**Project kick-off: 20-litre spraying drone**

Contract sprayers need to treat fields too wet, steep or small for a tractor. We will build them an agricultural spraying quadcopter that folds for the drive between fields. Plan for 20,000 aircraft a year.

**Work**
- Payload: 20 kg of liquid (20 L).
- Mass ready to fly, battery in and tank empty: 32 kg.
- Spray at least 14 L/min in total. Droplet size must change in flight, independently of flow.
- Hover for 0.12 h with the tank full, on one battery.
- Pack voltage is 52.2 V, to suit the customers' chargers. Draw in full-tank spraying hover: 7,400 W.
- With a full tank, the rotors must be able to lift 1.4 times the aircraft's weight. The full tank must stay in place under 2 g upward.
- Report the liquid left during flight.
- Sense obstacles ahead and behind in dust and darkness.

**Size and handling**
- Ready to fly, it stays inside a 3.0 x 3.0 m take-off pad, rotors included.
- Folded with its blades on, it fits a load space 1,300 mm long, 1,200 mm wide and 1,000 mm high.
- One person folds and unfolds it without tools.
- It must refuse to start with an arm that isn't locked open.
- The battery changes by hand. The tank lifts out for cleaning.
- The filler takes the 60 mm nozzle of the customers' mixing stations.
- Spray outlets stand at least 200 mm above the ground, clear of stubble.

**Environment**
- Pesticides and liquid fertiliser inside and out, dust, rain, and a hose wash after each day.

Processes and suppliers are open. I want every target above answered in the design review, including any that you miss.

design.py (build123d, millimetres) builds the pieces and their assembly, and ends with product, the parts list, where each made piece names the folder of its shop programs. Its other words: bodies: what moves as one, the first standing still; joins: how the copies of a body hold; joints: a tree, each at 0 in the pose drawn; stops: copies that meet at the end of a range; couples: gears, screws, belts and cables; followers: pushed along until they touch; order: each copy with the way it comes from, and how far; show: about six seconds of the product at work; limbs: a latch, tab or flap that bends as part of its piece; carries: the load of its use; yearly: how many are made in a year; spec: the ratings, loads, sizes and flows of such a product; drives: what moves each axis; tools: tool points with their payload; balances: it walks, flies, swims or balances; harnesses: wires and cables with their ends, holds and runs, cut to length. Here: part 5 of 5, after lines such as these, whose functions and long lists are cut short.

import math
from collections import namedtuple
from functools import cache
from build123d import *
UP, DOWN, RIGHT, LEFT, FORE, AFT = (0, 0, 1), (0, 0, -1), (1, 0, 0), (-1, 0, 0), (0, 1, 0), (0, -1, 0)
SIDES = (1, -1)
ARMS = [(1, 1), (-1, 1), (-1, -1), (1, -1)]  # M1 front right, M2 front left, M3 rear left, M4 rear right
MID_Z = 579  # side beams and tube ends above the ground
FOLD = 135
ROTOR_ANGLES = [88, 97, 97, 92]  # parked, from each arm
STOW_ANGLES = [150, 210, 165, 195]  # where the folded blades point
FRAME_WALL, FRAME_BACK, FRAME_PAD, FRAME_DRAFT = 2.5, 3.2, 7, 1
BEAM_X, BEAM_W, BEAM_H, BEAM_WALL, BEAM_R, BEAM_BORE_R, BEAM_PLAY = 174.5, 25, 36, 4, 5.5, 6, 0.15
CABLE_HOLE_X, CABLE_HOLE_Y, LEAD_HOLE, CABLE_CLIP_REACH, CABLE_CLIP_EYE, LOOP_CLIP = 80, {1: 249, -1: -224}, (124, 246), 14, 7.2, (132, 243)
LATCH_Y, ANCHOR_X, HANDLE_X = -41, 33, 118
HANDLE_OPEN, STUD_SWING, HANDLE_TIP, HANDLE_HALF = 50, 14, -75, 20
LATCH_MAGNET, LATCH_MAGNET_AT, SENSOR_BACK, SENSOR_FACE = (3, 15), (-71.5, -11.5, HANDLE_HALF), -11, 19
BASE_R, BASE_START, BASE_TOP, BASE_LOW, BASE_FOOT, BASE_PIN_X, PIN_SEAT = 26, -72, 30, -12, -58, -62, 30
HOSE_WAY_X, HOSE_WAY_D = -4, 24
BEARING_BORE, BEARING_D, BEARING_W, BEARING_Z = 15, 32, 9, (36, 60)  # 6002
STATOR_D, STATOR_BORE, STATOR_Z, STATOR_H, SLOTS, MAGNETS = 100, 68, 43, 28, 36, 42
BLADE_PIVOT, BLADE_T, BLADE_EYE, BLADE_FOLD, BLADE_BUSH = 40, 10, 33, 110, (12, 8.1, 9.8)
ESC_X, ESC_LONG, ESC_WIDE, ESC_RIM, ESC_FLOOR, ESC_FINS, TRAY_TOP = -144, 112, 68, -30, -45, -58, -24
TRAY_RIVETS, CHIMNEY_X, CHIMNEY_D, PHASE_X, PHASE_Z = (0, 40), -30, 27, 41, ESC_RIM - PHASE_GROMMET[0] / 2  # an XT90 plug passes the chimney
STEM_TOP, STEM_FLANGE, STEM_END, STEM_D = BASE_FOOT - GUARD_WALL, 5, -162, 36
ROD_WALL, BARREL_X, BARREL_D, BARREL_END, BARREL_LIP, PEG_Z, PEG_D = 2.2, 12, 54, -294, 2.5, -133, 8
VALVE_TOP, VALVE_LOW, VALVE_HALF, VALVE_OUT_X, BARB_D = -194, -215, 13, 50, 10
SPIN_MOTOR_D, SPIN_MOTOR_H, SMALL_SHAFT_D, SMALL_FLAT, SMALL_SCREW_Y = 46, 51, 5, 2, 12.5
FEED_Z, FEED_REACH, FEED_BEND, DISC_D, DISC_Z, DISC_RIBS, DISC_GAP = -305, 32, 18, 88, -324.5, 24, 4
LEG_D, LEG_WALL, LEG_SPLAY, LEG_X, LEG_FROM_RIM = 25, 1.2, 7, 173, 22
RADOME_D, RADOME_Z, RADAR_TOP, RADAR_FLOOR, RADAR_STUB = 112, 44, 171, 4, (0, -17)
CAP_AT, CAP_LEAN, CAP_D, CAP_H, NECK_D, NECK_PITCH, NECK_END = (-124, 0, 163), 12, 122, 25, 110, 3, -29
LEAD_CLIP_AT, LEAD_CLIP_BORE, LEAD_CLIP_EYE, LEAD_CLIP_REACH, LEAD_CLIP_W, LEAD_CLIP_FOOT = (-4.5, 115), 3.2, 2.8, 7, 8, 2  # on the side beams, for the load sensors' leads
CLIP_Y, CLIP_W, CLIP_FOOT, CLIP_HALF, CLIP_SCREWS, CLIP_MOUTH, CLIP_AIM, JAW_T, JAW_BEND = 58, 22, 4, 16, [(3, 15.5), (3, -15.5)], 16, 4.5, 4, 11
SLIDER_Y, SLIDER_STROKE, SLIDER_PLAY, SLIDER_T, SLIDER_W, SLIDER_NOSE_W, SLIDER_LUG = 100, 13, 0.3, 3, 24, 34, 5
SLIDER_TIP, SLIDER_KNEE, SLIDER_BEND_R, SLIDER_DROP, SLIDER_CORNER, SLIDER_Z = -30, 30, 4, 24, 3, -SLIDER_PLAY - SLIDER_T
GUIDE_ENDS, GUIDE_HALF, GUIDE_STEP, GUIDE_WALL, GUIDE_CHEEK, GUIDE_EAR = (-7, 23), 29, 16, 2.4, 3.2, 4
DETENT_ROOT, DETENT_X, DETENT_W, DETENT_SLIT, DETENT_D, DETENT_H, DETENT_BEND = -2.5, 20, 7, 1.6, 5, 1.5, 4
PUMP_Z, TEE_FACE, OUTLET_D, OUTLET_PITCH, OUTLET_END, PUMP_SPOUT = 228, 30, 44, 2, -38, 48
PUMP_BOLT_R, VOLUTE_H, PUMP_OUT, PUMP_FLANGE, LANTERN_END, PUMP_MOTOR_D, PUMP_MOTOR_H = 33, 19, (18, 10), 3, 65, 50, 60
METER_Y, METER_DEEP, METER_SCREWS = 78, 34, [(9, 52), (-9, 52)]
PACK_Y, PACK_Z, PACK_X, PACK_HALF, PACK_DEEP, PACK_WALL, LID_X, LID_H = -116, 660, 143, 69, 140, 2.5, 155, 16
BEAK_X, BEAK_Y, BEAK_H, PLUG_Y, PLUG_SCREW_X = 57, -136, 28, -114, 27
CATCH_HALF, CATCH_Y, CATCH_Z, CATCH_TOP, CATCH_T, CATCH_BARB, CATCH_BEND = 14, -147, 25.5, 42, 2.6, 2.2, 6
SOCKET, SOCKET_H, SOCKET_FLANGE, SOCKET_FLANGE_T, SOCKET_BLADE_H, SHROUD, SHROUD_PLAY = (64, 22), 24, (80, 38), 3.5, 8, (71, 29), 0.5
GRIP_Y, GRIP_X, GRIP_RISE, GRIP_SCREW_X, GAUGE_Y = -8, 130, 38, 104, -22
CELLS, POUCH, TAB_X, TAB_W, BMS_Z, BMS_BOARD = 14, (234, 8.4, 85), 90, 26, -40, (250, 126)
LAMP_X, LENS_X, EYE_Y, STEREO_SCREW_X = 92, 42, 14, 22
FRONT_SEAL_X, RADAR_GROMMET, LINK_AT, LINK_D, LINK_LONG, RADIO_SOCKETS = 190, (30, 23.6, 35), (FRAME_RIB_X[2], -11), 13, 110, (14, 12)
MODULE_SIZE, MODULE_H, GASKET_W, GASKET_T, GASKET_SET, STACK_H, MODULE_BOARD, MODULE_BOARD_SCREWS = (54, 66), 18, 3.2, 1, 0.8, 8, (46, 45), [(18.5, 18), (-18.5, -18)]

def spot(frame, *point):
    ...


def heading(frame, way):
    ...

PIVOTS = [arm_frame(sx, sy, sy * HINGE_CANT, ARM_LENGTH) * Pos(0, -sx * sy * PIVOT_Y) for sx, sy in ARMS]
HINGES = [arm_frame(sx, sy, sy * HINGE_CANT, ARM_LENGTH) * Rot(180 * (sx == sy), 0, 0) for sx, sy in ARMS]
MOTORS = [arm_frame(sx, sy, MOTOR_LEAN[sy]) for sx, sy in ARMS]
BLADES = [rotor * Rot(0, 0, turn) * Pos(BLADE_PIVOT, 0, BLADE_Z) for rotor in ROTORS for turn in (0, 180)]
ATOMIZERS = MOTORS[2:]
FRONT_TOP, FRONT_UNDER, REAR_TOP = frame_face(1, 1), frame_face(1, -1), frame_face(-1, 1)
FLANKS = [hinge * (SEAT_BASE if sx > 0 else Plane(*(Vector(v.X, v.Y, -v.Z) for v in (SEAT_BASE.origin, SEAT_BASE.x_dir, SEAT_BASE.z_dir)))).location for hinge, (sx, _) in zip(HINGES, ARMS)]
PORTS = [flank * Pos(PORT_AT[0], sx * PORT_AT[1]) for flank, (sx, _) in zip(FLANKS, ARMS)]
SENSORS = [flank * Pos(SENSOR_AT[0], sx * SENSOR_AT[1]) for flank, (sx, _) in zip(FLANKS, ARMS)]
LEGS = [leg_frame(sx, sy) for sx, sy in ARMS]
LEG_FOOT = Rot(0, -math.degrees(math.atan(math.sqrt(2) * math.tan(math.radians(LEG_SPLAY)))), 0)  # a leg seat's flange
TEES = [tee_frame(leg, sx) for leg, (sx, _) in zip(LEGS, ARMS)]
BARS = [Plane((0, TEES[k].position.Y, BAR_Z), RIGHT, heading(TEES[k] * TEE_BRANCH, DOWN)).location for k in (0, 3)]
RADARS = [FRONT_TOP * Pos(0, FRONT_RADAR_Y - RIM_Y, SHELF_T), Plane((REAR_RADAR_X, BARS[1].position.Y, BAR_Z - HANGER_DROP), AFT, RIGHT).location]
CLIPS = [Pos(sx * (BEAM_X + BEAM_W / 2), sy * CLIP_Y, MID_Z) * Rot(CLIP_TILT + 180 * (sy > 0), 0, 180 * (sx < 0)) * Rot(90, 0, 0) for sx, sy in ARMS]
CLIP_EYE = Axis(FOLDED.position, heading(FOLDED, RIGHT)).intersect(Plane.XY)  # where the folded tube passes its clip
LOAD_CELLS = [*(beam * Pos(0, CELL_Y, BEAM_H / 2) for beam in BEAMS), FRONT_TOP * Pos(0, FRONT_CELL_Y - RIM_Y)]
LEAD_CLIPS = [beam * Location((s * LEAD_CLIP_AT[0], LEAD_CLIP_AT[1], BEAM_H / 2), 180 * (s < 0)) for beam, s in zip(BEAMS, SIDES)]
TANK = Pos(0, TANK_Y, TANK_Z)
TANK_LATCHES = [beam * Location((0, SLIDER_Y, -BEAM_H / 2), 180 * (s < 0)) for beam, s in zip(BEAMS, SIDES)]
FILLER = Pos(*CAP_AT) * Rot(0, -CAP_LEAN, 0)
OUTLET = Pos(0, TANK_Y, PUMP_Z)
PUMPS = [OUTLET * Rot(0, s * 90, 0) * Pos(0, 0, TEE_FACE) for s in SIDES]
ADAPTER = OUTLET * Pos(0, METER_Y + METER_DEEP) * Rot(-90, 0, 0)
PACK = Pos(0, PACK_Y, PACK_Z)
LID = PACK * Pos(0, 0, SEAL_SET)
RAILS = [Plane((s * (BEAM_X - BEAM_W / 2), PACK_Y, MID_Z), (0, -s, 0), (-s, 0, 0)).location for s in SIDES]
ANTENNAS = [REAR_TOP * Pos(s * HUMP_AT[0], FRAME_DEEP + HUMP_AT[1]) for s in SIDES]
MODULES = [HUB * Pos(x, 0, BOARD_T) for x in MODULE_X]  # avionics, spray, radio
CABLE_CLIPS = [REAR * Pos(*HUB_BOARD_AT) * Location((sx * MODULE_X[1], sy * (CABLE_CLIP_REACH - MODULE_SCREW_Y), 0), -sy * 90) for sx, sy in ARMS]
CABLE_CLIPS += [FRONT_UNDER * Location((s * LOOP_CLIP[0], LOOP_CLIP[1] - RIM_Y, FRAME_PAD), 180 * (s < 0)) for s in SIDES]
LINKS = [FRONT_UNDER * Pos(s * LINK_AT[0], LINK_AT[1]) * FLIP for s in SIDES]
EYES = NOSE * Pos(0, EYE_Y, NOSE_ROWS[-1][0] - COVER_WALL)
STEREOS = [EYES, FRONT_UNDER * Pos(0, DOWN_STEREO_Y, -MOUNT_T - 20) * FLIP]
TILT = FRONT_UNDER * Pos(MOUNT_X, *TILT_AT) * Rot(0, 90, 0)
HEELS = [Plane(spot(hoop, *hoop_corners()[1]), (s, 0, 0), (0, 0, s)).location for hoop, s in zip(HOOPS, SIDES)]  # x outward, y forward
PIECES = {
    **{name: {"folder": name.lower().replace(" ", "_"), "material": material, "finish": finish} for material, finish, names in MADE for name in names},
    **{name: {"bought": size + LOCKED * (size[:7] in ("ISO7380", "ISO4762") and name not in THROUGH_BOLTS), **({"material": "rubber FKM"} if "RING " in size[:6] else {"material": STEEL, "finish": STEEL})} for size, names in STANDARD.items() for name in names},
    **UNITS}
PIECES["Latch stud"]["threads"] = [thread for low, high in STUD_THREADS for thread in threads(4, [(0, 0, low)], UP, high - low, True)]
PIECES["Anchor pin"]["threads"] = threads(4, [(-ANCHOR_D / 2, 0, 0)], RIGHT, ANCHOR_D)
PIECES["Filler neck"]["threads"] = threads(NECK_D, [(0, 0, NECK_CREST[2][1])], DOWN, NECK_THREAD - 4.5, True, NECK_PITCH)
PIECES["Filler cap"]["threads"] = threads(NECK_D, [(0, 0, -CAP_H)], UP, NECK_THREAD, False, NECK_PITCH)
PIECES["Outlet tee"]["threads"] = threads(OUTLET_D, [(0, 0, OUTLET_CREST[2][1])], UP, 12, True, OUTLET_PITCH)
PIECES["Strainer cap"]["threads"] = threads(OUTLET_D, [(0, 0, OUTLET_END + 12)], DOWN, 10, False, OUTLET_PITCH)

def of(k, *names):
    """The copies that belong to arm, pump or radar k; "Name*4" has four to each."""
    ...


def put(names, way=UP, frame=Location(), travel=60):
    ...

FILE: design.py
def group(name, first, *steps):
    return {"group": name, "steps": [{"put": first}, *steps]}


def stowed(k):
    """Arm k ready to fold: its stud swung out, its blades laid together and turned inboard."""
    return {f"clip {k + 1}": JAW_BEND,  # the tube itself lifts this jaw, which springs shut behind it
            f"stud {k + 1}": STUD_SWING, f"blade {2 * k + 1}": 88, f"blade {2 * k + 2}": -88, f"rotor {k + 1}": STOW_ANGLES[k] - 90 - ROTOR_ANGLES[k]}


SEATS = ["Right hinge seat-1", "Left hinge seat-1", "Left hinge seat-2", "Right hinge seat-2"]
TUBES = [f"Arm tube M{k + 1}-1" for k in range(4)]
BLADE_NAMES = [f"Propeller blade {'CW' if k % 2 else 'CCW'}-{k // 2 * 2 + n}" for k in range(4) for n in (1, 2)]
bodies, joints, stops, joins, drives, arm_steps, blade_steps = {"frame": ["Rear frame-1"]}, [], [], [], [], [], []

# Atomizers
atomizer_parts = []
for k, frame in enumerate(ATOMIZERS):
    name = f"atomizer {k + 1}"
    stem, shell, cover, valve, motor, shaft, head, hose, disc, upper = of(
        k, "Atomizer stem", "Rod shell", "Rod cover", "Solenoid valve", "Atomizer motor", "Atomizer motor shaft", "Feed head", "Feed hose", "Spray disc", "Upper spray disc")
    atomizer_parts.append([stem, shell, cover, valve, motor, head, hose, *of(k, "Stem screw*4", "Rod screw*4", "Feed head screw*2")])
    bodies[name] = [shaft, disc, upper, *of(k, "Disc screw")]
    joins += [[upper, disc, "weld"], [hose, valve, "press"], [hose, head, "press"]]
    drives.append({"joint": name, "by": [motor, shaft], "rated": 0.3, "peak": 0.5, "speed": 72000})

# Arms with their latches, motors and blades
for k, (hinge, frame, pivot) in enumerate(zip(HINGES, MOTORS, PIVOTS)):
    arm, rotor, stud, latch = (f"{word} {k + 1}" for word in ("arm", "rotor", "stud", "latch"))
    root, base, hub, stator, bell, magnets, shaft, handle = of(k, "Arm root", "Motor base", "Stator hub", "Motor stator", "Motor bell", "Motor magnet ring", "Motor shaft", "Latch handle")
    outer, inner, clamps, bushes = (of(k, name) for name in ("Bearing outer ring*2", "Bearing inner ring*2", "Propeller clamp*2", "Pivot bush*2"))
    rear, axis, tube, pins, shoe = k - 2, heading(hinge, UP), TUBES[k], of(k, "Anchor pin", "Latch pin"), *of(k, "Wear shoe")
    bodies[arm] = [root, tube, base, hub, stator, *outer, *bushes, *(atomizer_parts[rear] if rear >= 0 else of(k, "Lower guard screw*4")), *of(
        k, "Wear shoe", "Root screw", "Base screw*2", "Upper guard", "Lower guard", "Upper guard screw*2", "Motor bolt*4", "Bearing spacer", "Hub cap", "Controller tray", "Tray rivet*2", "Tray rivet mandrel*2",
        "Controller case", "Phase grommet", "Thermal pad", "Speed controller board", "Controller board screw*4", "Controller case screw*4")]
    bodies[rotor] = [bell, magnets, shaft, *inner, *clamps, *of(k, "Circlip", "Cooling cover", "Cooling cover screw*3", "Clamp screw*4", "Friction washer*4", "Blade bolt*2", "Blade nut*2")]
    bodies[stud], bodies[latch] = [*of(k, "Latch stud", "Latch spring", "Latch nut"), *pins], [handle, *of(k, "Latch magnet")]
    ready = {latch: HANDLE_OPEN, **stowed(k)} | ({f"latch {4 - k}": HANDLE_OPEN, **stowed(3 - k), f"arm {4 - k}": FOLD} if rear >= 0 else {})
    joints += [
        {"name": stud, "type": "hinge", "on": "frame", "moves": stud, "at": spot(hinge, ANCHOR_X, LATCH_Y), "axis": -axis, "range": [0, STUD_SWING], "after": {latch: HANDLE_OPEN}, "holds_by": "hand"},
        {"name": latch, "type": "hinge", "on": stud, "moves": latch, "at": spot(hinge, HANDLE_X, LATCH_Y), "axis": axis, "range": [0, HANDLE_OPEN], "holds_by": [handle, shoe]},
        {"name": arm, "type": "hinge", "on": "frame", "moves": arm, "at": pivot.position, "axis": axis, "range": [0, FOLD], "after": ready, "holds_by": [handle, shoe]},  # folded, its clip holds it
        {"name": rotor, "type": "hinge", "on": arm, "moves": rotor, "at": spot(frame, 0, 0, BEARING_Z[1]), "axis": heading(frame, UP)}]
    stops += [{"joint": arm, "at": 0, "between": [root, SEATS[k]]}, {"joint": arm, "at": FOLD, "between": [tube, *of(k, "Arm clip")]},
              {"joint": latch, "at": 0, "between": [handle, root]}, {"joint": latch, "at": HANDLE_OPEN, "between": [handle, tube]}]
    joins += [[tube, root, "glue"], [tube, base, "glue"], [stator, hub, "glue"], [magnets, bell, "glue"], [shaft, bell, "press"], [*of(k, "Hub cap"), hub, "press"],
              *([bush, root, "press"] for bush in bushes), [shoe, root, "glue"], [*of(k, "Latch magnet"), handle, "glue"],
              [*of(k, "Thermal pad", "Controller case"), "glue"],  # self-adhesive
              *([mandrel, rivet, "crimp"] for mandrel, rivet in zip(of(k, "Tray rivet mandrel*2"), of(k, "Tray rivet*2"))),
              *([race, hub, "press"] for race in outer), *([race, shaft, "press"] for race in inner)]  # K7 and k5, drawn at their nominal sizes
    drives.append({"joint": rotor, "by": [stator, magnets], "rated": 9, "peak": 16, "speed": 14400})
    arm_steps += [
        group(f"bell {k + 1}", [bell], put([magnets], DOWN, frame), put([shaft], UP, frame, 80)),
        # The shaft is pressed into the upper bearing while a tube through the open hub backs its inner ring; the lower bearing follows, pushed on both rings
        group(f"motor {k + 1}", [hub], put([outer[1], inner[1]], DOWN, frame), put([stator], UP, frame), put([f"@bell {k + 1}"], UP, frame), put(of(k, "Bearing spacer"), DOWN, frame),
              put([outer[0], inner[0]], DOWN, frame), put(of(k, "Circlip"), DOWN, frame), put(of(k, "Hub cap"), DOWN, frame), put(of(k, "Cooling cover"), UP, frame),
              put(of(k, "Cooling cover screw*3"), UP, frame)),
        group(f"bridge {k + 1}", of(k, "Speed controller board")),  # its leads are soldered on the bench
        group(f"controller {k + 1}", of(k, "Controller case"), *(put(names, UP, frame) for names in (of(k, "Phase grommet"), of(k, "Thermal pad"), [f"@bridge {k + 1}"], of(k, "Controller board screw*4")))),
        group(f"root {k + 1}", [root], put(bushes[:1], UP, pivot), put(bushes[1:], DOWN, pivot), put([shoe], RIGHT, hinge)),
        group(arm, [tube], put([f"@root {k + 1}"], LEFT, frame, 100), put(of(k, "Root screw"), AFT, hinge), put([base], RIGHT, frame, 120),
              *(put([name], (0, s, 0), frame) for name, s in zip(of(k, "Base screw*2"), SIDES)), put(of(k, "Controller tray"), DOWN, frame), put(of(k, "Tray rivet*2", "Tray rivet mandrel*2"), DOWN, frame),
              put(of(k, "Upper guard"), UP, frame), put(of(k, "Upper guard screw*2"), UP, frame), put([f"@motor {k + 1}"], UP, frame), put(of(k, "Motor bolt*4"), DOWN, frame, 100),
              put([f"@controller {k + 1}"], DOWN, frame), put(of(k, "Controller case screw*4"), DOWN, frame)),
        put([f"@{arm}"], RIGHT, hinge, 100), put(of(k, "Sleeve bolt"), UP, pivot, 70), put(of(k, "Pivot screw"), DOWN, pivot, 20),
        put(pins[:1], UP, pivot), put(of(k, "Latch stud"), RIGHT, hinge, 90), group(latch, [handle], put(of(k, "Latch magnet"), UP, hinge), put(pins[1:], UP, pivot)), put([f"@{latch}"], RIGHT, hinge, 45),
        {"put": of(k, "Latch spring"), "path": [heading(hinge, (13.2, 0, 0)), heading(hinge, (0, -40, 0))]}, put(of(k, "Latch nut"), RIGHT, hinge, 20), put(of(k, "Lower guard"), DOWN, frame, 70)]
    if rear < 0:
        arm_steps.append(put(of(k, "Lower guard screw*4"), DOWN, frame))
    else:
        name = f"atomizer {rear + 1}"
        joints.append({"name": name, "type": "hinge", "on": arm, "moves": name, "at": spot(frame, BARREL_X, 0, BARREL_END), "axis": heading(frame, UP)})
        arm_steps += [
            put(of(rear, "Atomizer stem"), DOWN, frame), put(of(rear, "Stem screw*4"), DOWN, frame), put(of(rear, "Rod shell"), AFT, frame), put(of(rear, "Solenoid valve"), FORE, frame),
            put(of(rear, "Atomizer motor", "Atomizer motor shaft"), FORE, frame), put(of(rear, "Rod cover"), FORE, frame), put(of(rear, "Rod screw*4"), FORE, frame),
            put(of(rear, "Feed head"), DOWN, frame), put(of(rear, "Feed head screw*2"), DOWN, frame), put(of(rear, "Feed hose"), (1, 0, -1), frame),
            group(name, of(rear, "Spray disc"), put(of(rear, "Upper spray disc"), UP, frame)), put([f"@{name}"], DOWN, frame), put(of(rear, "Disc screw"), DOWN, frame)]
    washers = of(k, "Friction washer*4")
    for n in (2 * k, 2 * k + 1):
        name, spar = f"blade {n + 1}", BLADE_NAMES[n].replace("Propeller blade", "Blade spar")
        bodies[name] = [BLADE_NAMES[n], spar, *of(n, "Blade bush")]
        joins += [[BLADE_NAMES[n], spar, "overmould"], [*of(n, "Blade bush"), BLADE_NAMES[n], "press"]]
        blade_steps.append(group(name, [spar], put([BLADE_NAMES[n]], UP, frame), put(of(n, "Blade bush"), UP, frame)))
        joints.append({"name": name, "type": "hinge", "on": rotor, "moves": name, "at": BLADES[n].position, "axis": heading(frame, UP), "range": [-BLADE_FOLD, BLADE_FOLD],
                       "holds_by": [of(n, "Friction washer*2")[0], BLADE_NAMES[n]]})
    blade_steps += [
        group(rotor, clamps[:1], put(washers[1::2], UP, frame), *(put([f"@blade {2 * k + n}"], UP, frame) for n in (1, 2)), put(washers[::2], UP, frame), put(clamps[1:], UP, frame),
              put(of(k, "Blade bolt*2"), UP, frame), put(of(k, "Blade nut*2"), DOWN, frame)),
        put([f"@{rotor}"], UP, frame), put(of(k, "Clamp screw*4"), UP, frame)]

# Pumps
pump_steps, couples = [], []
for k, frame in enumerate(PUMPS):
    name = f"pump {k + 1}"
    volute, cup, spindle, impeller, bush, follower, magnet, carrier, motor, shaft, hose = of(
        k, "Pump volute", "Pump cup", "Pump spindle", "Impeller", "Impeller bush", "Impeller magnet", "Drive magnet", "Magnet carrier", "Pump motor", "Pump motor shaft", "Pump hose")
    for body, parts, z in ((name, [shaft, carrier, magnet], LANTERN_END), (f"impeller {k + 1}", [impeller, bush, follower], VOLUTE_H)):
        bodies[body] = parts
        joints.append({"name": body, "type": "hinge", "on": "frame", "moves": body, "at": spot(frame, 0, 0, z), "axis": heading(frame, UP)})
    couples.append({"follows": f"impeller {k + 1}", "drive": name, "ratio": 1, "between": [follower, magnet]})  # a magnetic coupling through the cup, with no teeth
    joins += [[spindle, cup, "press"], [bush, impeller, "press"], [follower, impeller, "press"], [magnet, carrier, "glue"], [carrier, shaft, "glue"], [hose, volute, "press"], [hose, "Flow meter-1", "press"],
              *([clip, hose, "clamp"] for clip in of(k, "Hose clip*2"))]
    drives.append({"joint": name, "by": [motor, shaft], "rated": 0.14, "peak": 0.3, "speed": 54000})
    pump_steps += [
        group(f"impeller {k + 1}", [impeller], put([bush], UP, frame), put([follower], UP, frame)),
        group(name, [motor, shaft], *(put(of(k, part), DOWN, frame) for part in ("Pump lantern", "Pump motor screw*2", "Magnet carrier", "Drive magnet", "Pump cup")),
              put([f"@impeller {k + 1}"], DOWN, frame), *(put(of(k, part), DOWN, frame) for part in ("Pump spindle", "Pump O-ring", "Pump volute", "Inlet O-ring")),
              put(of(k, "Pump screw*2"), UP, frame), put([hose], FORE), put(of(k, "Hose clip*2"), FORE)),
        put([f"@{name}"], UP, frame), put(of(k, "Pump mounting screw*2"), UP, frame)]

# Battery, filler cap and pilot camera
CELL_NAMES = of(0, f"Battery cell*{CELLS}")
bodies["battery"] = [*of(0, "Battery case", "Cell cushion*2", "Tab comb*2", "Battery management board", "Lid gasket", "Battery lid", "Lid screw*4", "Battery handle", "Handle screw*2",
                          "Beak screw*4", "Charge gauge", "Battery plug", "Plug screw*2"), *CELL_NAMES]
bodies["filler cap"] = of(0, "Filler cap", "Filler cap seal", "Cap vent")
bodies["camera"] = of(0, "Tilt motor bell", "Pilot camera", "Pilot camera screw*2")
joints += [
    {"name": "battery", "type": "slide", "on": "frame", "moves": "battery", "at": PACK.position, "axis": UP, "range": [0, 200], "comes_out": True, "after": {"battery catch": CATCH_BEND},
     "holds_by": "hand"},  # seated, it is locked by the lid's catch under the tail cover's tongue
    {"name": "filler cap", "type": "screw", "on": "frame", "moves": "filler cap", "at": spot(TANK * FILLER, 0, 0, -12), "axis": heading(FILLER, UP), "pitch": NECK_PITCH, "range": [0, 2520], "comes_out": True},
    {"name": "camera tilt", "type": "hinge", "on": "frame", "moves": "camera", "at": spot(TILT, 0, 0, 12), "axis": RIGHT, "range": [-90, 0]}]
stops.append({"joint": "battery", "at": 0, "between": ["Battery case-1", "Battery guide-1"]})
drives.append({"joint": "camera tilt", "by": ["Tilt motor-1", "Tilt motor bell-1"], "rated": 0.03, "peak": 0.06, "speed": 90})
joins += [
    *([f"{side} side beam-1", f"{end} frame-1", "glue"] for side in ("Right", "Left") for end in ("Front", "Rear")),
    ["Skid tail-1", "Right landing hoop-1", "glue"], ["Skid tail-2", "Left landing hoop-1", "glue"],
    ["Filler neck-1", "Tank-1", "weld"], ["Outlet tee-1", "Tank-1", "weld"], ["Filler strainer-1", "Filler neck-1", "rests"], ["Outlet strainer-1", "Strainer cap-1", "press"],
    ["Filler cap seal-1", "Filler cap-1", "press"], ["Cap vent-1", "Filler cap-1", "snap"], ["Charge gauge-1", "Battery lid-1", "glue"], ["Battery socket-1", "Power board-1", "solder"],
    ["Module plug-1", "Avionics board-1", "solder"], ["Module plug-2", "Spray board-1", "solder"], *([socket, "Cable board-1", "solder"] for socket in of(0, "Module socket*3")),
    *([cell, "Battery management board-1", "solder"] for cell in CELL_NAMES), ["Cell cushion-1", CELL_NAMES[-1], "glue"], ["Cell cushion-2", CELL_NAMES[0], "glue"],
    *([*neighbours, "glue"] for neighbours in zip(CELL_NAMES, CELL_NAMES[1:])), *([comb, CELL_NAMES[0], "glue"] for comb in of(0, "Tab comb*2")),
    *([lamp, "Front cover-1", "glue"] for lamp in of(0, "Lamp*2")), *([*of(k, "Module vent", "Module case"), "glue"] for k in range(2)),
    ["Front gasket-1", "Front cover-1", "glue"], ["Socket gasket-1", "Battery socket-1", "glue"], ["Lid gasket-1", "Battery case-1", "glue"],  # self-adhesive
    *([*of(k, "Radome", "Radar base"), "glue"] for k in range(2)),
    ["Radar hanger-1", "Radar base-2", "clamp"], ["Radar hanger-2", "Radome-2", "clamp"], ["Radar hanger-1", "Crossbar-2", "clamp"], ["Radar hanger-2", "Crossbar-2", "clamp"]]
PADS = of(0, "Side weighing pad*2", "Front weighing pad")
for k, name in enumerate(PADS):
    joins += [[name, *of(k, "Load sensor"), "glue"], ["Tank-1", name, "rests"]]  # its two latches keep it there; unlatched and unplugged, it lifts out with its pumps

# Tank latches
detents, followers, slider_steps, unlatched = [], [], [], {}

for k, frame in enumerate(TANK_LATCHES):
    name, detent, (slider, guide) = f"tank latch {k + 1}", f"tank detent {k + 1}", of(k, "Tank latch", "Tank latch guide")
    bodies[name] = [slider]
    unlatched |= {detent: (0, 0, -DETENT_H), slider: heading(frame, (SLIDER_STROKE, 0, 0))}
    joints.append({"name": name, "type": "slide", "on": "frame", "moves": name, "at": spot(frame, 0, 0, SLIDER_Z), "axis": heading(frame, RIGHT), "range": [0, SLIDER_STROKE], "holds_by": [guide, slider]})
    stops += [{"joint": name, "at": end, "between": [slider, guide]} for end in (0, SLIDER_STROKE)]
    detents.append({"name": detent, "of": guide, "range": [0, DETENT_BEND], "axis": heading(frame, FORE), "at": spot(frame, DETENT_ROOT, 0, SLIDER_Z - GUIDE_WALL / 2),
                    "box": [[DETENT_ROOT, -(DETENT_W + DETENT_SLIT) / 2, SLIDER_Z - GUIDE_WALL - 1], [GUIDE_ENDS[1] + 1, (DETENT_W + DETENT_SLIT) / 2, 0]]})
    followers.append({"joint": detent, "between": [detent, slider], "toward": -1})
    slider_steps += [group(name, [guide], put([slider])), put([f"@{name}"], DOWN), put(of(k, "Tank latch screw*2"), DOWN)]

JAWS = [{"name": f"clip {k + 1}", "of": f"Arm clip-{k + 1}", "range": [0, JAW_BEND], "axis": heading(clip, UP), "at": spot(clip, *(CLIP_EYE + (-25, 3))),
         "box": [CLIP_EYE + (-30, 3, -CLIP_W), CLIP_EYE + (30, 32, CLIP_W)]} for k, clip in enumerate(CLIPS)]

# Order of assembly
frame_steps = [{"put": ["Rear frame-1"]}, put(["Right side beam-1", "Left side beam-1"], FORE), put(["Front frame-1"], FORE),
               *(put(of(k, "Beam screw*2") + of(k + 2, "Beam screw*2"), (-s, 0, 0)) for k, s in enumerate(SIDES))]
for k, flank in enumerate(FLANKS):
    frame_steps += [put([SEATS[k]], UP, flank), put(of(k, "Seat bolt*4"), UP, flank, 20), put(of(k, "Cable grommet", "Latch sensor"), DOWN, flank, 30),
                    put(of(k, "Sensor lock nut"), DOWN, flank, 30),
                    put(of(k, "Arm clip"), RIGHT, CLIPS[k]), put(of(k, "Clip screw*2"), RIGHT, CLIPS[k])]
for k, rail in enumerate(RAILS):
    frame_steps += [put(of(k, "Battery guide"), UP, rail), put(of(k, "Guide screw*2"), UP, rail)]
frame_steps += [put(of(0, "Floor grommet*4"), DOWN), put(of(0, "Lead grommet*2")), put(of(0, "Cable clip*4"), AFT, travel=100), put(of(0, "Cable clip screw*4"), AFT, travel=100),
                put(of(0, "Load sensor*3")), *(put(of(k, "Load sensor screw*2"), UP, frame) for k, frame in enumerate(LOAD_CELLS)), put(PADS), *slider_steps]

radar_steps = [group(f"radar {k + 1}", of(k, "Radar base"), put(of(k, "Radar array"), UP, frame, 90), put(of(k, "Radome"), UP, frame, 130), *extra, put(of(k, "Radar screw*3"), DOWN, frame))
               for k, (frame, extra) in enumerate(zip(RADARS, ([put(["Radar shelf-1"], DOWN, RADARS[0])], [put(["Radar hanger-1"], LEFT), put(["Radar hanger-2"], RIGHT)])))]
gear_steps = [
    *(group(side, [f"{side} landing hoop-1"], *(step for k in corners for step in (
        put(of(k, "Crossbar tee"), DOWN, TEES[k], 360), put(of(k, "Tee bolt"), FORE, TEES[k]), put(of(k, "Tee nut"), AFT, TEES[k]),
        put(of(k, "Landing seat"), DOWN, LEGS[k]), put(of(k, "Hoop bolt"), FORE, LEGS[k]), put(of(k, "Hoop nut"), AFT, LEGS[k]))),
            put(of(n, "Skid tail"), RIGHT, HEELS[n])) for n, (side, corners) in enumerate((("Right", (0, 3)), ("Left", (1, 2))))),
    radar_steps[1],
    group("landing gear", ["@Left"], put(of(0, "Crossbar*2"), RIGHT), put(["@radar 2"], RIGHT, travel=330), put(["@Right"], RIGHT),
          *(step for k, bar in enumerate(BARS) for step in (put(of(k, "Crossbar bolt*2"), AFT, bar), put(of(k, "Crossbar nut*2"), FORE, bar))),
          put(["Hanger bolt-2"], AFT), put(["Hanger bolt-1", "Hanger nut-2"], FORE), put(["Hanger nut-1"], AFT)),
    put(["@landing gear"], DOWN), *(put(of(k, "Landing seat screw*3"), UP, leg * LEG_FOOT, 14) for k, leg in enumerate(LEGS))]

board_steps = [
    put(of(0, "Board spacer*6")), group("power board", ["Power board-1"], put(["Battery socket-1"]), put(["Socket gasket-1"])), put(["@power board"]), put(of(0, "Power board screw*2")), put(of(0, "Satellite antenna*2"), UP, REAR_TOP),
    group("cable board", ["Cable board-1"], put(of(0, "Module socket*3", "Module gasket*3"), FORE)), put(["@cable board"], FORE, travel=100),
    put(of(2, "Cable clip*2"), UP, FRONT_UNDER, 30), put(of(2, "Cable clip screw*2"), UP, FRONT_UNDER, 30), put(of(0, "Link antenna*2"), DOWN, FRONT_UNDER),
    put(of(0, "Lead clip*2")), put(of(0, "Lead clip screw*2")),
    *(group(f"module case {k + 1}", of(k, "Module case"), put(of(k, "Module vent"), AFT)) for k in range(2)),
    *(group(name, [f"{name} board-1"], put(of(k, "Module plug"), AFT), put([f"@module case {k + 1}"], FORE), put(of(k, "Module board screw*2"), AFT)) for k, name in enumerate(("Avionics", "Spray"))),
    *(put([name], FORE, travel=100) for name in ("@Avionics", "@Spray", "Radio module-1")), put(of(0, "Module screw*6"), FORE, travel=100),
    group("cameras", ["Camera bracket-1"], put(["Tilt motor-1", "Tilt motor bell-1"], RIGHT), put(of(0, "Tilt motor screw*2"), LEFT), put(["Pilot camera-1"], RIGHT),
          put(of(0, "Pilot camera screw*2"), RIGHT), put(["Stereo camera-2"], DOWN), put(of(1, "Stereo camera screw*2"), UP, FRONT_UNDER)),
    put(["@cameras"], DOWN), put(of(0, "Bracket screw*3"), DOWN, FRONT_UNDER)]

tank_steps = [
    *(step for step in pump_steps if "group" in step), group("strainer", ["Strainer cap-1"], put(["Strainer cap seal-1"]), put(["Outlet strainer-1"])),
    group("tank", ["Tank-1"], put(["Filler neck-1"], UP, FILLER), put(["Filler strainer-1"], UP, FILLER, 100), put(["Outlet tee-1"], DOWN), put(["Level sensor seal-1"], AFT), put(["Level sensor-1"], AFT),
          *(step for step in pump_steps if "put" in step), put(["Flow meter-1"], FORE), put(of(0, "Meter screw*2"), DOWN), put(["Spray adapter-1"], FORE),
          put(of(0, "Adapter screw*2"), FORE), put(["@strainer"], DOWN, travel=100)),
    {"put": ["@tank"], "path": [[0, 0, 220], [0, -80, 0], [0, 0, 320]], "aside": unlatched},
    group("filler cap", ["Filler cap-1"], put(["Filler cap seal-1"], DOWN, FILLER), put(["Cap vent-1"], UP, FILLER)), put(["@filler cap"], UP, FILLER)]

tail_steps = [
    group("tail pan", ["Tail pan-1"], put(of(0, "Corner bumper*2"), AFT), put(of(0, "Bumper screw*4"), FORE)), put(["@tail pan"], AFT), put(of(0, "Pan screw*4"), AFT),
    put(["Tail cover-1"], travel=180), put(of(0, "Tail cover screw*4"))]

nose_steps = [
    group("front cover", ["Front cover-1"], put(of(0, "Lamp*2", "Stereo camera"), AFT, travel=170), put(of(0, "Stereo camera screw*2"), FORE),
          put(["Front gasket-1"], AFT), put(["Radar grommet-1"])),
    put(["@front cover"], FORE, travel=170), put(of(0, "Front cover screw*4"), FORE),
    radar_steps[0], put(["@radar 1"]), put(of(0, "Shelf screw*4"), UP, FRONT_TOP), put(["Nose hood-1"], UP, FRONT_TOP, 200), put(of(0, "Hood screw*2"), UP, FRONT_TOP)]

battery_steps = [
    group("battery lid", ["Battery lid-1"], put(["Charge gauge-1"]), put(["Battery handle-1"]), put(of(0, "Handle screw*2", "Battery plug"), DOWN), put(of(0, "Plug screw*2"))),
    group("cells", CELL_NAMES[:1], *(put([cell], FORE) for cell in CELL_NAMES[1:]), put(["Cell cushion-1"], FORE), put(["Cell cushion-2"], AFT), put(of(0, "Tab comb*2")), put(["Battery management board-1"])),
    group("battery", ["Battery case-1"], *(put(names, travel=150) for names in (["@cells"], ["Lid gasket-1"], ["@battery lid"], of(0, "Lid screw*4"))),
          put(of(0, "Beak screw*4"), DOWN, travel=150)),
    put(["@battery"], travel=220)]

# Wiring
#
# Rail      Source                                Volts  Amps    Feeds
# VSPIN3/4  power board, 10 A fuses               52.2   8       atomizer motors
# VNOSE     power board, 10 A fuse                52.2   6.5     pump motors and the converters of the cable board
# +12V      step-down on the power board          12     0.9     valves, rear latch sensors
# +12V      step-down on the cable board          12     0.9     cameras, tilt motor, meter, level and latch sensors
# +12V_...  a step-down each                      12     1       RADAR, on both boards: one radar; LAMP: both lamps
# +5V       step-down on the cable board          5      1       avionics, spray and radio modules
#
# Load or sensor            Driver or input                                 Harness
# lift motors               bridge of each speed controller, set over CAN   Feed 1-2, Arm 1-4, Motor 1-4
# atomizer motors, valves   own drivers; switches on the power board        Arm 3-4, from the spray board through Trunk
# pumps, meter, level       own drivers; spray board                        Spray, Spray leads
# load sensors              bridge converter of the spray board             Load 1-3
# latch sensors             avionics board (no start with a latch open)     Latch 1-4
# radars, stereo cameras    CAN                                             Radar 1-2, Stereo 1-2
# lamps, tilt motor         switch on the cable board; avionics board       Lamp 1-2, Tilt
# pilot camera, antennas    radio module                                    Camera, Antenna 1-2, Link 1-2
# battery key (cuts VBAT)   battery management board                        Gauge, Battery

PACK_VOLTS, MOTOR_AMPS, PHASE_AMPS, SPIN_AMPS = 52.2, 30, 34, 8
TRUNK = "CANH CANL SPIN3 SPIN4 VALVE3 VALVE4 LATCH3 LATCH4"
SPRAY_BUS = "VNOSE VNOSE GND GND +12V PUMP1 PUMP2 FLOW1 FLOW2 LEVEL"
GAUGE_BUS, SENSOR_BUS, BRIDGE = "GND KEY LED1 LED2 LED3 LED4", "+12V GND CANH CANL", "EXCITE GND WEIGHT_P WEIGHT_N"
RADAR_BUS, LAMP_BUS = "+12V_RADAR GND CANH CANL", "+12V_LAMP LAMPS"
COLOURS = ["white", "blue", "green", "yellow", "orange", "violet", "grey", "brown", "pink", "white"]
FREE_LENGTHS = {  # from each end or hold to the next, run by run
    **dict.fromkeys(("Feed 1", "Feed 2"), (245, 245, 550, 41, 60)),
    **dict.fromkeys(("Arm 1", "Arm 2"), (76, 70, 135, 105, 625)),
    **dict.fromkeys(("Arm 3", "Arm 4"), (76, 70, 220, 210, 230, 75, 600, 420, 86, 340, 340, 63, 49, 31, 77)),
    **{f"Motor {n}": (190,) for n in range(1, 5)},
    "Latch 1": (140,), "Latch 2": (140,), "Latch 3": (175,), "Latch 4": (175,), "Trunk": (125, 110, 620, 75, 85), "Antenna 1": (770,), "Antenna 2": (650,),
    "Link 1": (205,), "Link 2": (100,), "Load 1": (212, 38), "Load 2": (212, 38), "Load 3": (185,), "Lamp 1": (250,), "Lamp 2": (250,), "Radar 1": (210,), "Radar 2": (325, 164, 200),
    "Stereo 1": (260,), "Stereo 2": (190,), "Tilt": (205,), "Camera": (205,), "Spray": (235, 82, 200),
    "Spray leads, pump 1": (185,), "Spray leads, pump 2": (185,), "Spray leads, meter": (125,), "Spray leads, level": (305,),
    "Battery plus": (170,), "Battery minus": (130,), "Battery data": (110,), "Gauge": (100,)}
harnesses = []


def harness(name, after, ends, holds, runs, **contents):
    lengths, runs = iter(FREE_LENGTHS[name]), [run if isinstance(run, dict) else {"via": run} for run in runs]
    for run in runs:
        *stops, last = run["via"]
        run["via"] = [*(item for stop in stops for item in ([stop, next(lengths)] if isinstance(stop, str) else [stop])), last]
    harnesses.append({"name": name, "after": after, "ends": ends, "holds": holds, "runs": runs, **contents})


def braided(*stops):
    return {"via": stops, "cover": "braid"}


def socket(board, number, **more):
    return {"board": board, "ref": f"J{number}", "keyed": f"label J{number}", **more}


def lead(copy, frame, at, out, by="lead", **more):
    return {"on": copy, "by": by, "at": spot(frame, *at), "out": heading(frame, out), **more}


def tie(copy, at, along):
    return {"tie": copy, "at": at, "along": along}


def cores(nets, amps, pins=None):
    """Net, both pins, colour and current of each core."""
    supply = {"GND": "black", "LAMPS": "black"} | dict.fromkeys("+12V +12V_RADAR +12V_LAMP VBAT VNOSE EXCITE VSPIN3 VSPIN4".split(), "red")
    return [[net, str(pins[k] if pins else k + 1), str(k + 1), supply.get(net, COLOURS[k]), amps if net in supply else 0.02] for k, net in enumerate(nets.split())]


def cable(start, end, nets, amps, pins=None, mm2=0.14):
    count = len(nets.split())
    return {"kind": f"{count}x{mm2} screened flex cable", "d": round(0.9 + 3 * math.sqrt(count * mm2), 1), "from": start, "to": end, "cores": cores(nets, amps, pins)}


def wires(start, end, nets, size, amps, pins=None):
    return [[net, f"{start}.{a}", f"{end}.{b}", f"{size} {colour} silicone", current] for net, a, b, colour, current in cores(nets, amps, pins)]


def sensor_lead(name, after, plug, end, way, nets, amps, holds=None):
    harness(name, after, {"plug": plug, "unit": end}, holds or {}, [["plug", *way, "unit"]], cables=[cable("plug", "unit", nets, amps)])


def coax(name, aerial, sx, sy, way):
    radio = lead("Radio module-1", MODULES[2], (sx * RADIO_SOCKETS[0], sy * RADIO_SOCKETS[1], GASKET_SET + MODULE_H + 6), UP, "SMA", fitted_in_place=True, keyed=f"label {name}")
    harness(name, "Radio module-1", {"aerial": aerial, "radio": radio}, {}, [["aerial", *way, "radio"]], cables=[{"kind": "RG178 coax", "d": 1.8, "from": "aerial", "to": "radio"}])


def beside_leg(k, z, d):
    """A tie on the inner side of a left leg."""
    down = heading(LEGS[k], UP)
    return tie("Left landing hoop-1", LEGS[k].position + down * ((z - LEGS[k].position.Z) / down.Z) + Vector((LEG_D + d) / 2 + 0.5, 0, 0), down)


POWER_PCB, HUB_PCB = "Power board-1", "Cable board-1"
for k, ((sx, sy), frame) in enumerate(zip(ARMS, MOTORS)):
    n, esc, chimney, beam = k + 1, f"Speed controller board-{k + 1}", ESC_X + CHIMNEY_X, f"{'Right' if sx > 0 else 'Left'} side beam-1"
    eye = spot(CABLE_CLIPS[k], 0, 0, CABLE_CLIP_EYE)
    lane = sx * (12 if sy > 0 else 26)
    to_clip = [(lane, -300, eye.Z), (lane, -232, eye.Z), "clip"]
    tail_ends, tail_holds = {"power": socket(POWER_PCB, 1 + n), "can": socket(POWER_PCB, 5 + n)}, {"clip": {"by": f"Cable clip-{n}", "at": eye, "along": (sx, 0, 0)}}
    tail_runs = [["power", (sx * (12 if sy > 0 else 35), -352, 632), *to_clip], ["can", (sx * 56, -330, 630), *to_clip]]
    ends, holds = {"supply": socket(esc, 1, after=esc), "bus": socket(esc, 3, after=esc)}, {"fork": {"at": spot(frame, chimney - 45, 0, 0), "along": heading(frame, RIGHT)}}
    runs = [["fork", spot(frame, chimney - 4, 0, -14), "supply"], ["fork", spot(frame, chimney - 9, 0, -16), "bus"]]
    hinge = [spot(PORTS[k], 0, 0, -15), spot(PORTS[k], 0, 0, 10), spot(HINGES[k], 10, 0, 0), spot(HINGES[k], 80, 0, 0), "fork"]
    singles, jacketed = wires("power", "supply", "VBAT GND", "AWG10", MOTOR_AMPS, (2, 1)), [cable("can", "bus", "CANH CANL GND", 0.02, mm2=0.08)]
    if sy > 0:  # a front arm unplugs in the nose; its feed stays in the side beam
        plugs = {"power": {"by": "XT90", "at": (sx * 168, 255, 570), "row": UP}, "can": {"by": "JST SM 3", "at": (sx * 152, 258, 570), "row": UP}}
        harness(f"Feed {n}", "@cable board", tail_ends | {end: plugs[mate] | {"out": AFT, "mates": f"Arm {n}.{mate}"} for end, mate in (("supply", "power"), ("bus", "can"))},
                tail_holds | {"mouth": {"at": (sx * BEAM_X, 196, 572), "along": FORE}},
                [*tail_runs, braided("clip", (sx * 145, -228, 584), (sx * BEAM_X, -200, 582), (sx * BEAM_X, 150, 572), "mouth"), ["mouth", "supply"], ["mouth", "bus"]],
                wires=wires("power", "supply", "GND VBAT", "AWG10", MOTOR_AMPS), cables=jacketed)
        ends |= {end: plugs[end] | {"out": FORE, "mates": f"Feed {n}.{mate}", "after": f"@arm {n}"} for end, mate in (("power", "supply"), ("can", "bus"))}
        holds["loop"] = {"by": f"Cable clip-{4 + n}", "at": spot(CABLE_CLIPS[4 + k], 0, 0, CABLE_CLIP_EYE), "along": AFT}
        runs += [["power", (sx * 150, 310, 555), (sx * 132, 280, 534), "loop"], ["can", (sx * 140, 296, 555), (sx * 132, 275, 536), "loop"], braided("loop", *hinge)]
    else:
        ends, holds, runs = ends | {end: plug | {"after": f"@arm {n}"} for end, plug in tail_ends.items()}, holds | tail_holds, runs + tail_runs
        valve, motor = of(k - 2, "Solenoid valve", "Atomizer motor")
        spout, hose_z = (sx * (TEE_FACE + PUMP_OUT[1]), METER_Y + METER_DEEP / 2, 41), MID_Z - BEAM_H / 2 - 4.5
        ends |= {"spray": socket(POWER_PCB, 7 + n), "meter": lead("Flow meter-1", OUTLET, spout, UP, "fitting"), "inlet": lead(valve, frame, (0, 0, VALVE_TOP + 12), UP, "fitting"),
                 "valve": lead(valve, frame, (14, 0, VALVE_TOP), UP), "spin": lead(motor, frame, (BARREL_X, -16.5, BARREL_END + BARREL_LIP + SPIN_MOTOR_H), UP, row=heading(frame, RIGHT))}
        holds |= {"join": {"at": (sx * 130, -214, 612), "along": (sx, 0, 0)}, "rod": {"at": spot(frame, 0, 0, -120), "along": heading(frame, DOWN)},
                  "leads": {"at": spot(frame, 7, -8, STEM_END - 5), "along": heading(frame, DOWN)},  # both units' leads go up the stem as one bundle
                  "t1": tie(beam, (sx * BEAM_X, 0, hose_z), AFT), "t2": tie(beam, (sx * BEAM_X, -85, hose_z), AFT)}
        runs += [braided("spray", (sx * 75, -336, 630), *to_clip), ["clip", "join"], braided("join", *hinge),
                 ["meter", (sx * 60, 215, 340), (sx * 160, 150, 470), (sx * BEAM_X, 70, 545), "t1", "t2", (sx * 172, -170, 535), (sx * 130, -215, 505), (sx * CABLE_HOLE_X, CABLE_HOLE_Y[-1], 545),
                  (sx * 85, -222, 590), "join"],
                 braided("fork", spot(frame, chimney, 0, 8), spot(frame, -40, 0, 10), spot(frame, HOSE_WAY_X, 0, -24), spot(frame, 0, 0, STEM_TOP), "rod"),
                 ["rod", "inlet"], ["rod", "leads"], ["leads", "valve"], ["leads", spot(frame, BARREL_X, -18, -200), "spin"]]
        singles += wires("spray", "spin", f"VSPIN{n} GND SPIN{n}", "AWG18", SPIN_AMPS)
        singles += [[net, f"spray.{pin}", f"valve.{pin - 3}", f"AWG22 {colour} silicone", 0.4] for net, pin, colour in (("+12V", 4, "orange"), (f"COIL{n}", 5, "brown"))]
        jacketed.append({"kind": "PU hose 8x6 black", "d": 8, "from": "meter", "to": "inlet"})
    harness(f"Arm {n}", f"@controller {n}", ends, holds, runs, wires=singles, cables=jacketed)

    harness(f"Motor {n}", f"@controller {n}", {"bridge": socket(esc, 2, out=heading(frame, RIGHT), after=esc), "stator": lead(f"Motor stator-{n}", frame, (0, -41.5, STATOR_Z - 11), DOWN, "bullet", row=heading(frame, RIGHT), pitch=6, amps=90, mm2=4)}, {},
            [["bridge", spot(frame, -80, 0, -37), spot(frame, -50, -22, -34), spot(frame, -22, -48, -22), spot(frame, 0, -45, 8), "stator"]],
            wires=[[phase, f"bridge.{pin}", f"stator.{pin}", f"AWG12 {colour} silicone", PHASE_AMPS] for pin, phase, colour in zip((1, 2, 3), "UVW", ("blue", "yellow", "black"))])

    plug, way = (socket(HUB_PCB, 6 + n), [(sx * 104, 245, 556), (sx * 140, 276, 555)]) if sy > 0 else (socket(POWER_PCB, 9 + n), [(sx * 90, -328, 628), (sx * 110, -290, 604), (sx * 145, -277, 603)])
    sensor_lead(f"Latch {n}", "@cable board", plug, lead(f"Latch sensor-{n}", SENSORS[k], (0, 0, SENSOR_BACK), DOWN), way, f"+12V GND LATCH{n}", 0.02)

harness("Trunk", "@cable board", {"feed": socket(POWER_PCB, 15), "tail": socket(POWER_PCB, 16), "supply": socket(HUB_PCB, 1), "nose": socket(HUB_PCB, 2)},
        {"rear": {"at": (112, -280, 592), "along": FORE}, "front": {"at": (135, 258, 586), "along": LEFT}},
        [["feed", (102, -340, 622), "rear"], ["tail", (116, -328, 622), "rear"], ["rear", (165, -225, 570), (BEAM_X, -185, 569), (BEAM_X, 190, 585), (168, 240, 588), "front"],
         ["front", (102, 252, 576), "supply"], ["front", (104, 242, 562), "nose"]],
        wires=wires("feed", "supply", "GND VNOSE", "AWG16", 6.5), cables=[cable("tail", "nose", TRUNK, 0.02, mm2=0.08)])

for k, s in enumerate(SIDES):
    clip = {"by": f"Lead clip-{k + 1}", "at": spot(LEAD_CLIPS[k], 0, 0, LEAD_CLIP_EYE), "along": AFT}
    coax(f"Antenna {k + 1}", lead(f"Satellite antenna-{k + 1}", ANTENNAS[k], (0, 0, -FRAME_PAD), DOWN), s, -1,
         [(s * 176, -202, 600), (s * 179, -180, 589), (s * 179, 190, 589), (s * 160, 266, 592), (s * 40 - 58, 272, 582)])
    coax(f"Link {k + 1}", lead(f"Link antenna-{k + 1}", LINKS[k], (0, 0, -FRAME_PAD), DOWN), s, 1, [(s * 100, 284, 548), (s * 40 - 42, 284, 549)])
    sensor_lead(f"Load {k + 1}", "@cable board", socket(HUB_PCB, 4 + k), lead(f"Load sensor-{k + 1}", LOAD_CELLS[k], (0, 48, 5), FORE),
                [(s * 118, 242, 588), (s * LEAD_HOLE[0], LEAD_HOLE[1], 604), (s * 145, 225, 613), (s * (BEAM_X + LEAD_CLIP_AT[0]), 150, 609), "clip"], BRIDGE, 0.02, {"clip": clip})
    sensor_lead(f"Lamp {k + 1}", "@cable board", socket(HUB_PCB, 12 + k), lead(f"Lamp-{k + 1}", EYES, (s * LAMP_X, 0, -22), DOWN, "JST GH 2"), [(s * 70, 310, 560)], LAMP_BUS, 0.5)
sensor_lead("Load 3", "@cable board", socket(HUB_PCB, 6), lead("Load sensor-3", LOAD_CELLS[2], (-6.5, 24, 7), LEFT), [(-122, 244, 582), (-LEAD_HOLE[0], LEAD_HOLE[1], 604), (-100, 236, 614)], BRIDGE, 0.02)
sensor_lead("Radar 1", "@cable board", socket(HUB_PCB, 9), lead("Radar array-1", RADARS[0], (*RADAR_STUB, RADAR_FLOOR - 26), DOWN, "JST GH 4"), [(-80, 280, 560), (-25, 325, 545)], RADAR_BUS, 1)
sensor_lead("Radar 2", "@cable board", socket(POWER_PCB, 14), lead("Radar array-2", RADARS[1], (*RADAR_STUB, RADAR_FLOOR - 26), DOWN),
            [(-102, -330, 620), (-98, -270, 582), (-CABLE_HOLE_X - 4, CABLE_HOLE_Y[-1] - 6, 556), (-110, -245, 522), "t1", "t2", (-190, -280, 232), (-175, -298, 165)], RADAR_BUS, 1,
            {"t1": beside_leg(2, 460, 3.2), "t2": beside_leg(2, 300, 3.2)})
sensor_lead("Stereo 1", "@cable board", socket(HUB_PCB, 10), lead("Stereo camera-1", STEREOS[0], (-36, 0, -20), DOWN, "JST GH 4"), [(-60, 310, 575)], SENSOR_BUS, 0.2)
FLOOR_HOLE = [(92, 238, 538), (CABLE_HOLE_X, CABLE_HOLE_Y[1], 516)]
sensor_lead("Stereo 2", "@cameras", socket(HUB_PCB, 11), lead("Stereo camera-2", STEREOS[1], (42, 12, -10), FORE), [*FLOOR_HOLE, (62, 280, 496)], SENSOR_BUS, 0.2)
sensor_lead("Tilt", "@cameras", socket(HUB_PCB, 14), lead("Tilt motor-1", TILT, (0, -14, 4), AFT), [*FLOOR_HOLE, (45, 268, 494), (-10, 278, 482)], "+12V GND TILT", 0.3)
sensor_lead("Camera", "@cameras", socket(HUB_PCB, 15), lead("Pilot camera-1", TILT, (0, 0, 45.5), UP), [*FLOOR_HOLE, (76, 285, 482), (55, 316, 477)], "+12V GND VIDEO", 0.2)

harness("Spray", "@tank", {"plug": socket(HUB_PCB, 3, after="@cable board"), "adapter": lead("Spray adapter-1", ADAPTER, (-38, 0, 10), LEFT, "Deutsch 12", row=UP)},
        {"t1": beside_leg(1, 400, 6), "t2": beside_leg(1, 320, 6)},
        [braided("plug", (-94, 248, 545), (-CABLE_HOLE_X, CABLE_HOLE_Y[1], 516), (-118, 250, 470), "t1", "t2", (-160, 262, 240), "adapter")], wires=wires("plug", "adapter", SPRAY_BUS, "AWG22", 2.7))
for k, s in enumerate(SIDES):
    harness(f"Spray leads, pump {k + 1}", "@tank", {"adapter": lead("Spray adapter-1", ADAPTER, (s * 26, 22, 10), FORE), "motor": lead(f"Pump motor-{k + 1}", PUMPS[k], (0, PUMP_MOTOR_D / 2, LANTERN_END + 30), FORE, "M8 3", keyed="label")}, {},
            [["adapter", (s * 55, 247, 176), (s * 115, 232, 205), "motor"]], cables=[cable("adapter", "motor", f"VNOSE GND PUMP{k + 1}", 2.7, mm2=0.34)])
harness("Spray leads, meter", "@tank", {"adapter": lead("Spray adapter-1", ADAPTER, (0, -22, 14), AFT), "meter": lead("Flow meter-1", OUTLET, (0, METER_Y + 6, 29), UP, "M8 4")}, {},
        [["adapter", (0, 232, 318), "meter"]], cables=[cable("adapter", "meter", "+12V GND FLOW1 FLOW2", 0.1)])
harness("Spray leads, level", "@tank", {"adapter": lead("Spray adapter-1", ADAPTER, (0, 22, 10), FORE), "level": lead("Level sensor-1", OUTLET, (0, -41.2, 0), AFT, "M8 3")}, {},
        [["adapter", (15, 215, 172), (42, 125, 172), (35, 45, 195), "level"]], cables=[cable("adapter", "level", "+12V GND LEVEL", 0.02)])

PLUG = LID * Pos(0, PLUG_Y + SHROUD[1] / 2, 14)
for pole, net, colour, number, x in (("plus", "PACK_P", "red", 1, -18), ("minus", "PACK_N", "black", 4, 8)):
    harness(f"Battery {pole}", "Battery management board-1", {"pack": socket("Battery management board-1", number), "plug": lead("Battery plug-1", PLUG, (x, 0, 0), FORE, "solder", row=RIGHT, pitch=10)}, {},
            [["pack", "plug"]], wires=[[net, f"pack.{pin}", f"plug.{pin}", f"AWG8 {colour} silicone", 2 * MOTOR_AMPS] for pin in (1, 2)])
sensor_lead("Battery data", "Battery management board-1", socket("Battery management board-1", 2), lead("Battery plug-1", PLUG, (26, 0, 0), FORE, "solder"), [spot(PACK, 36, -52, 0)], "CANH CANL", 0.02)
harness("Gauge", "Battery management board-1", {"plug": socket("Battery management board-1", 3), "key": lead("Charge gauge-1", LID, (0, GAUGE_Y, LID_H), DOWN)}, {},
        [["plug", spot(PACK, -20, -5, -8), "key"]], wires=wires("plug", "key", GAUGE_BUS, "AWG28", 0.02))

UNLATCHED = {f"latch {k + 1}": HANDLE_OPEN for k in range(4)}
STOWED = {joint: angle for k in range(4) for joint, angle in stowed(k).items()}
ROTORS_RUN = {f"rotor {k + 1}": 1800 * (-1) ** k for k in range(4)}
product = {
    "name": "Agricultural spraying quadcopter drone",
    "yearly": 20000,
    "pieces": PIECES,
    "bodies": bodies,
    "joins": joins,
    "joints": joints,
    "stops": stops,
    "followers": followers,
    "limbs": [*JAWS, *detents, {"name": "battery catch", "of": "Battery lid-1", "box": [[-CATCH_HALF - 1, CATCH_Y - 3, 5], [CATCH_HALF + 1, CATCH_Y + 6, CATCH_TOP + 1]],
               "at": spot(LID, 0, CATCH_Y + CATCH_T, 5), "axis": LEFT, "range": [0, CATCH_BEND]}],
    "couples": couples,
    "drives": drives,
    "harnesses": harnesses,
    "order": frame_steps + gear_steps + board_steps + arm_steps + nose_steps + tank_steps + tail_steps + blade_steps + battery_steps,
    "balances": True,
    "tools": [{"on": "Tank-1", "at": [0, 90, 570], "payload_kg": 20}],
    "carries": [{"on": ["Tank-1"], "newtons": 200}],
    "spec": {"grams": 32000, "volts": 52.2, "watts": 7400, "run_hours": 0.12, "size": [None, None, 780],
             "loads": [{"on": "Motor base-1", "newtons": 230, "way": UP, "at": spot(MOTORS[0], 0, 0, BASE_TOP)},  # a rotor at full thrust
                       *({"on": slider, "newtons": 230, "way": UP, "at": spot(frame, SLIDER_TIP + SLIDER_CORNER, 0, SLIDER_Z)} for slider, frame in zip(of(0, "Tank latch*2"), TANK_LATCHES))],  # the full tank at 2 g upward
             "flows": [*({"of": "water", "bar": 2, "in": spot(OUTLET, 0, 0, 70), "out": spot(OUTLET, s * (TEE_FACE + PUMP_OUT[1]), METER_Y + METER_DEEP / 2, 39), "bore": 4} for s in SIDES),
                       *({"of": "water", "bar": 2, "in": spot(rod, 0, 0, VALVE_TOP + 10), "out": spot(rod, BARREL_X + 21, 0, FEED_Z), "bore": 4} for rod in ATOMIZERS)]},  # the vented tank sees no pressure
    "show": [
        {"move": UNLATCHED, "seconds": 0.4}, {"move": STOWED, "seconds": 0.7},
        *({"move": {f"arm {k}": angle for k in arms}, "seconds": 0.8} for arms, angle in (((1, 2), FOLD), ((3, 4), FOLD), ((3, 4), 0), ((1, 2), 0))),
        {"move": dict.fromkeys(STOWED, 0), "seconds": 0.7}, {"move": dict.fromkeys(UNLATCHED, 0), "seconds": 0.4}, {"light": True, "seconds": 0.3},
        {"move": {**ROTORS_RUN, "pump 1": 3600, "pump 2": 3600, "atomizer 1": 3600, "atomizer 2": -3600, "camera tilt": -90}, "seconds": 4, "steady": True}],
}
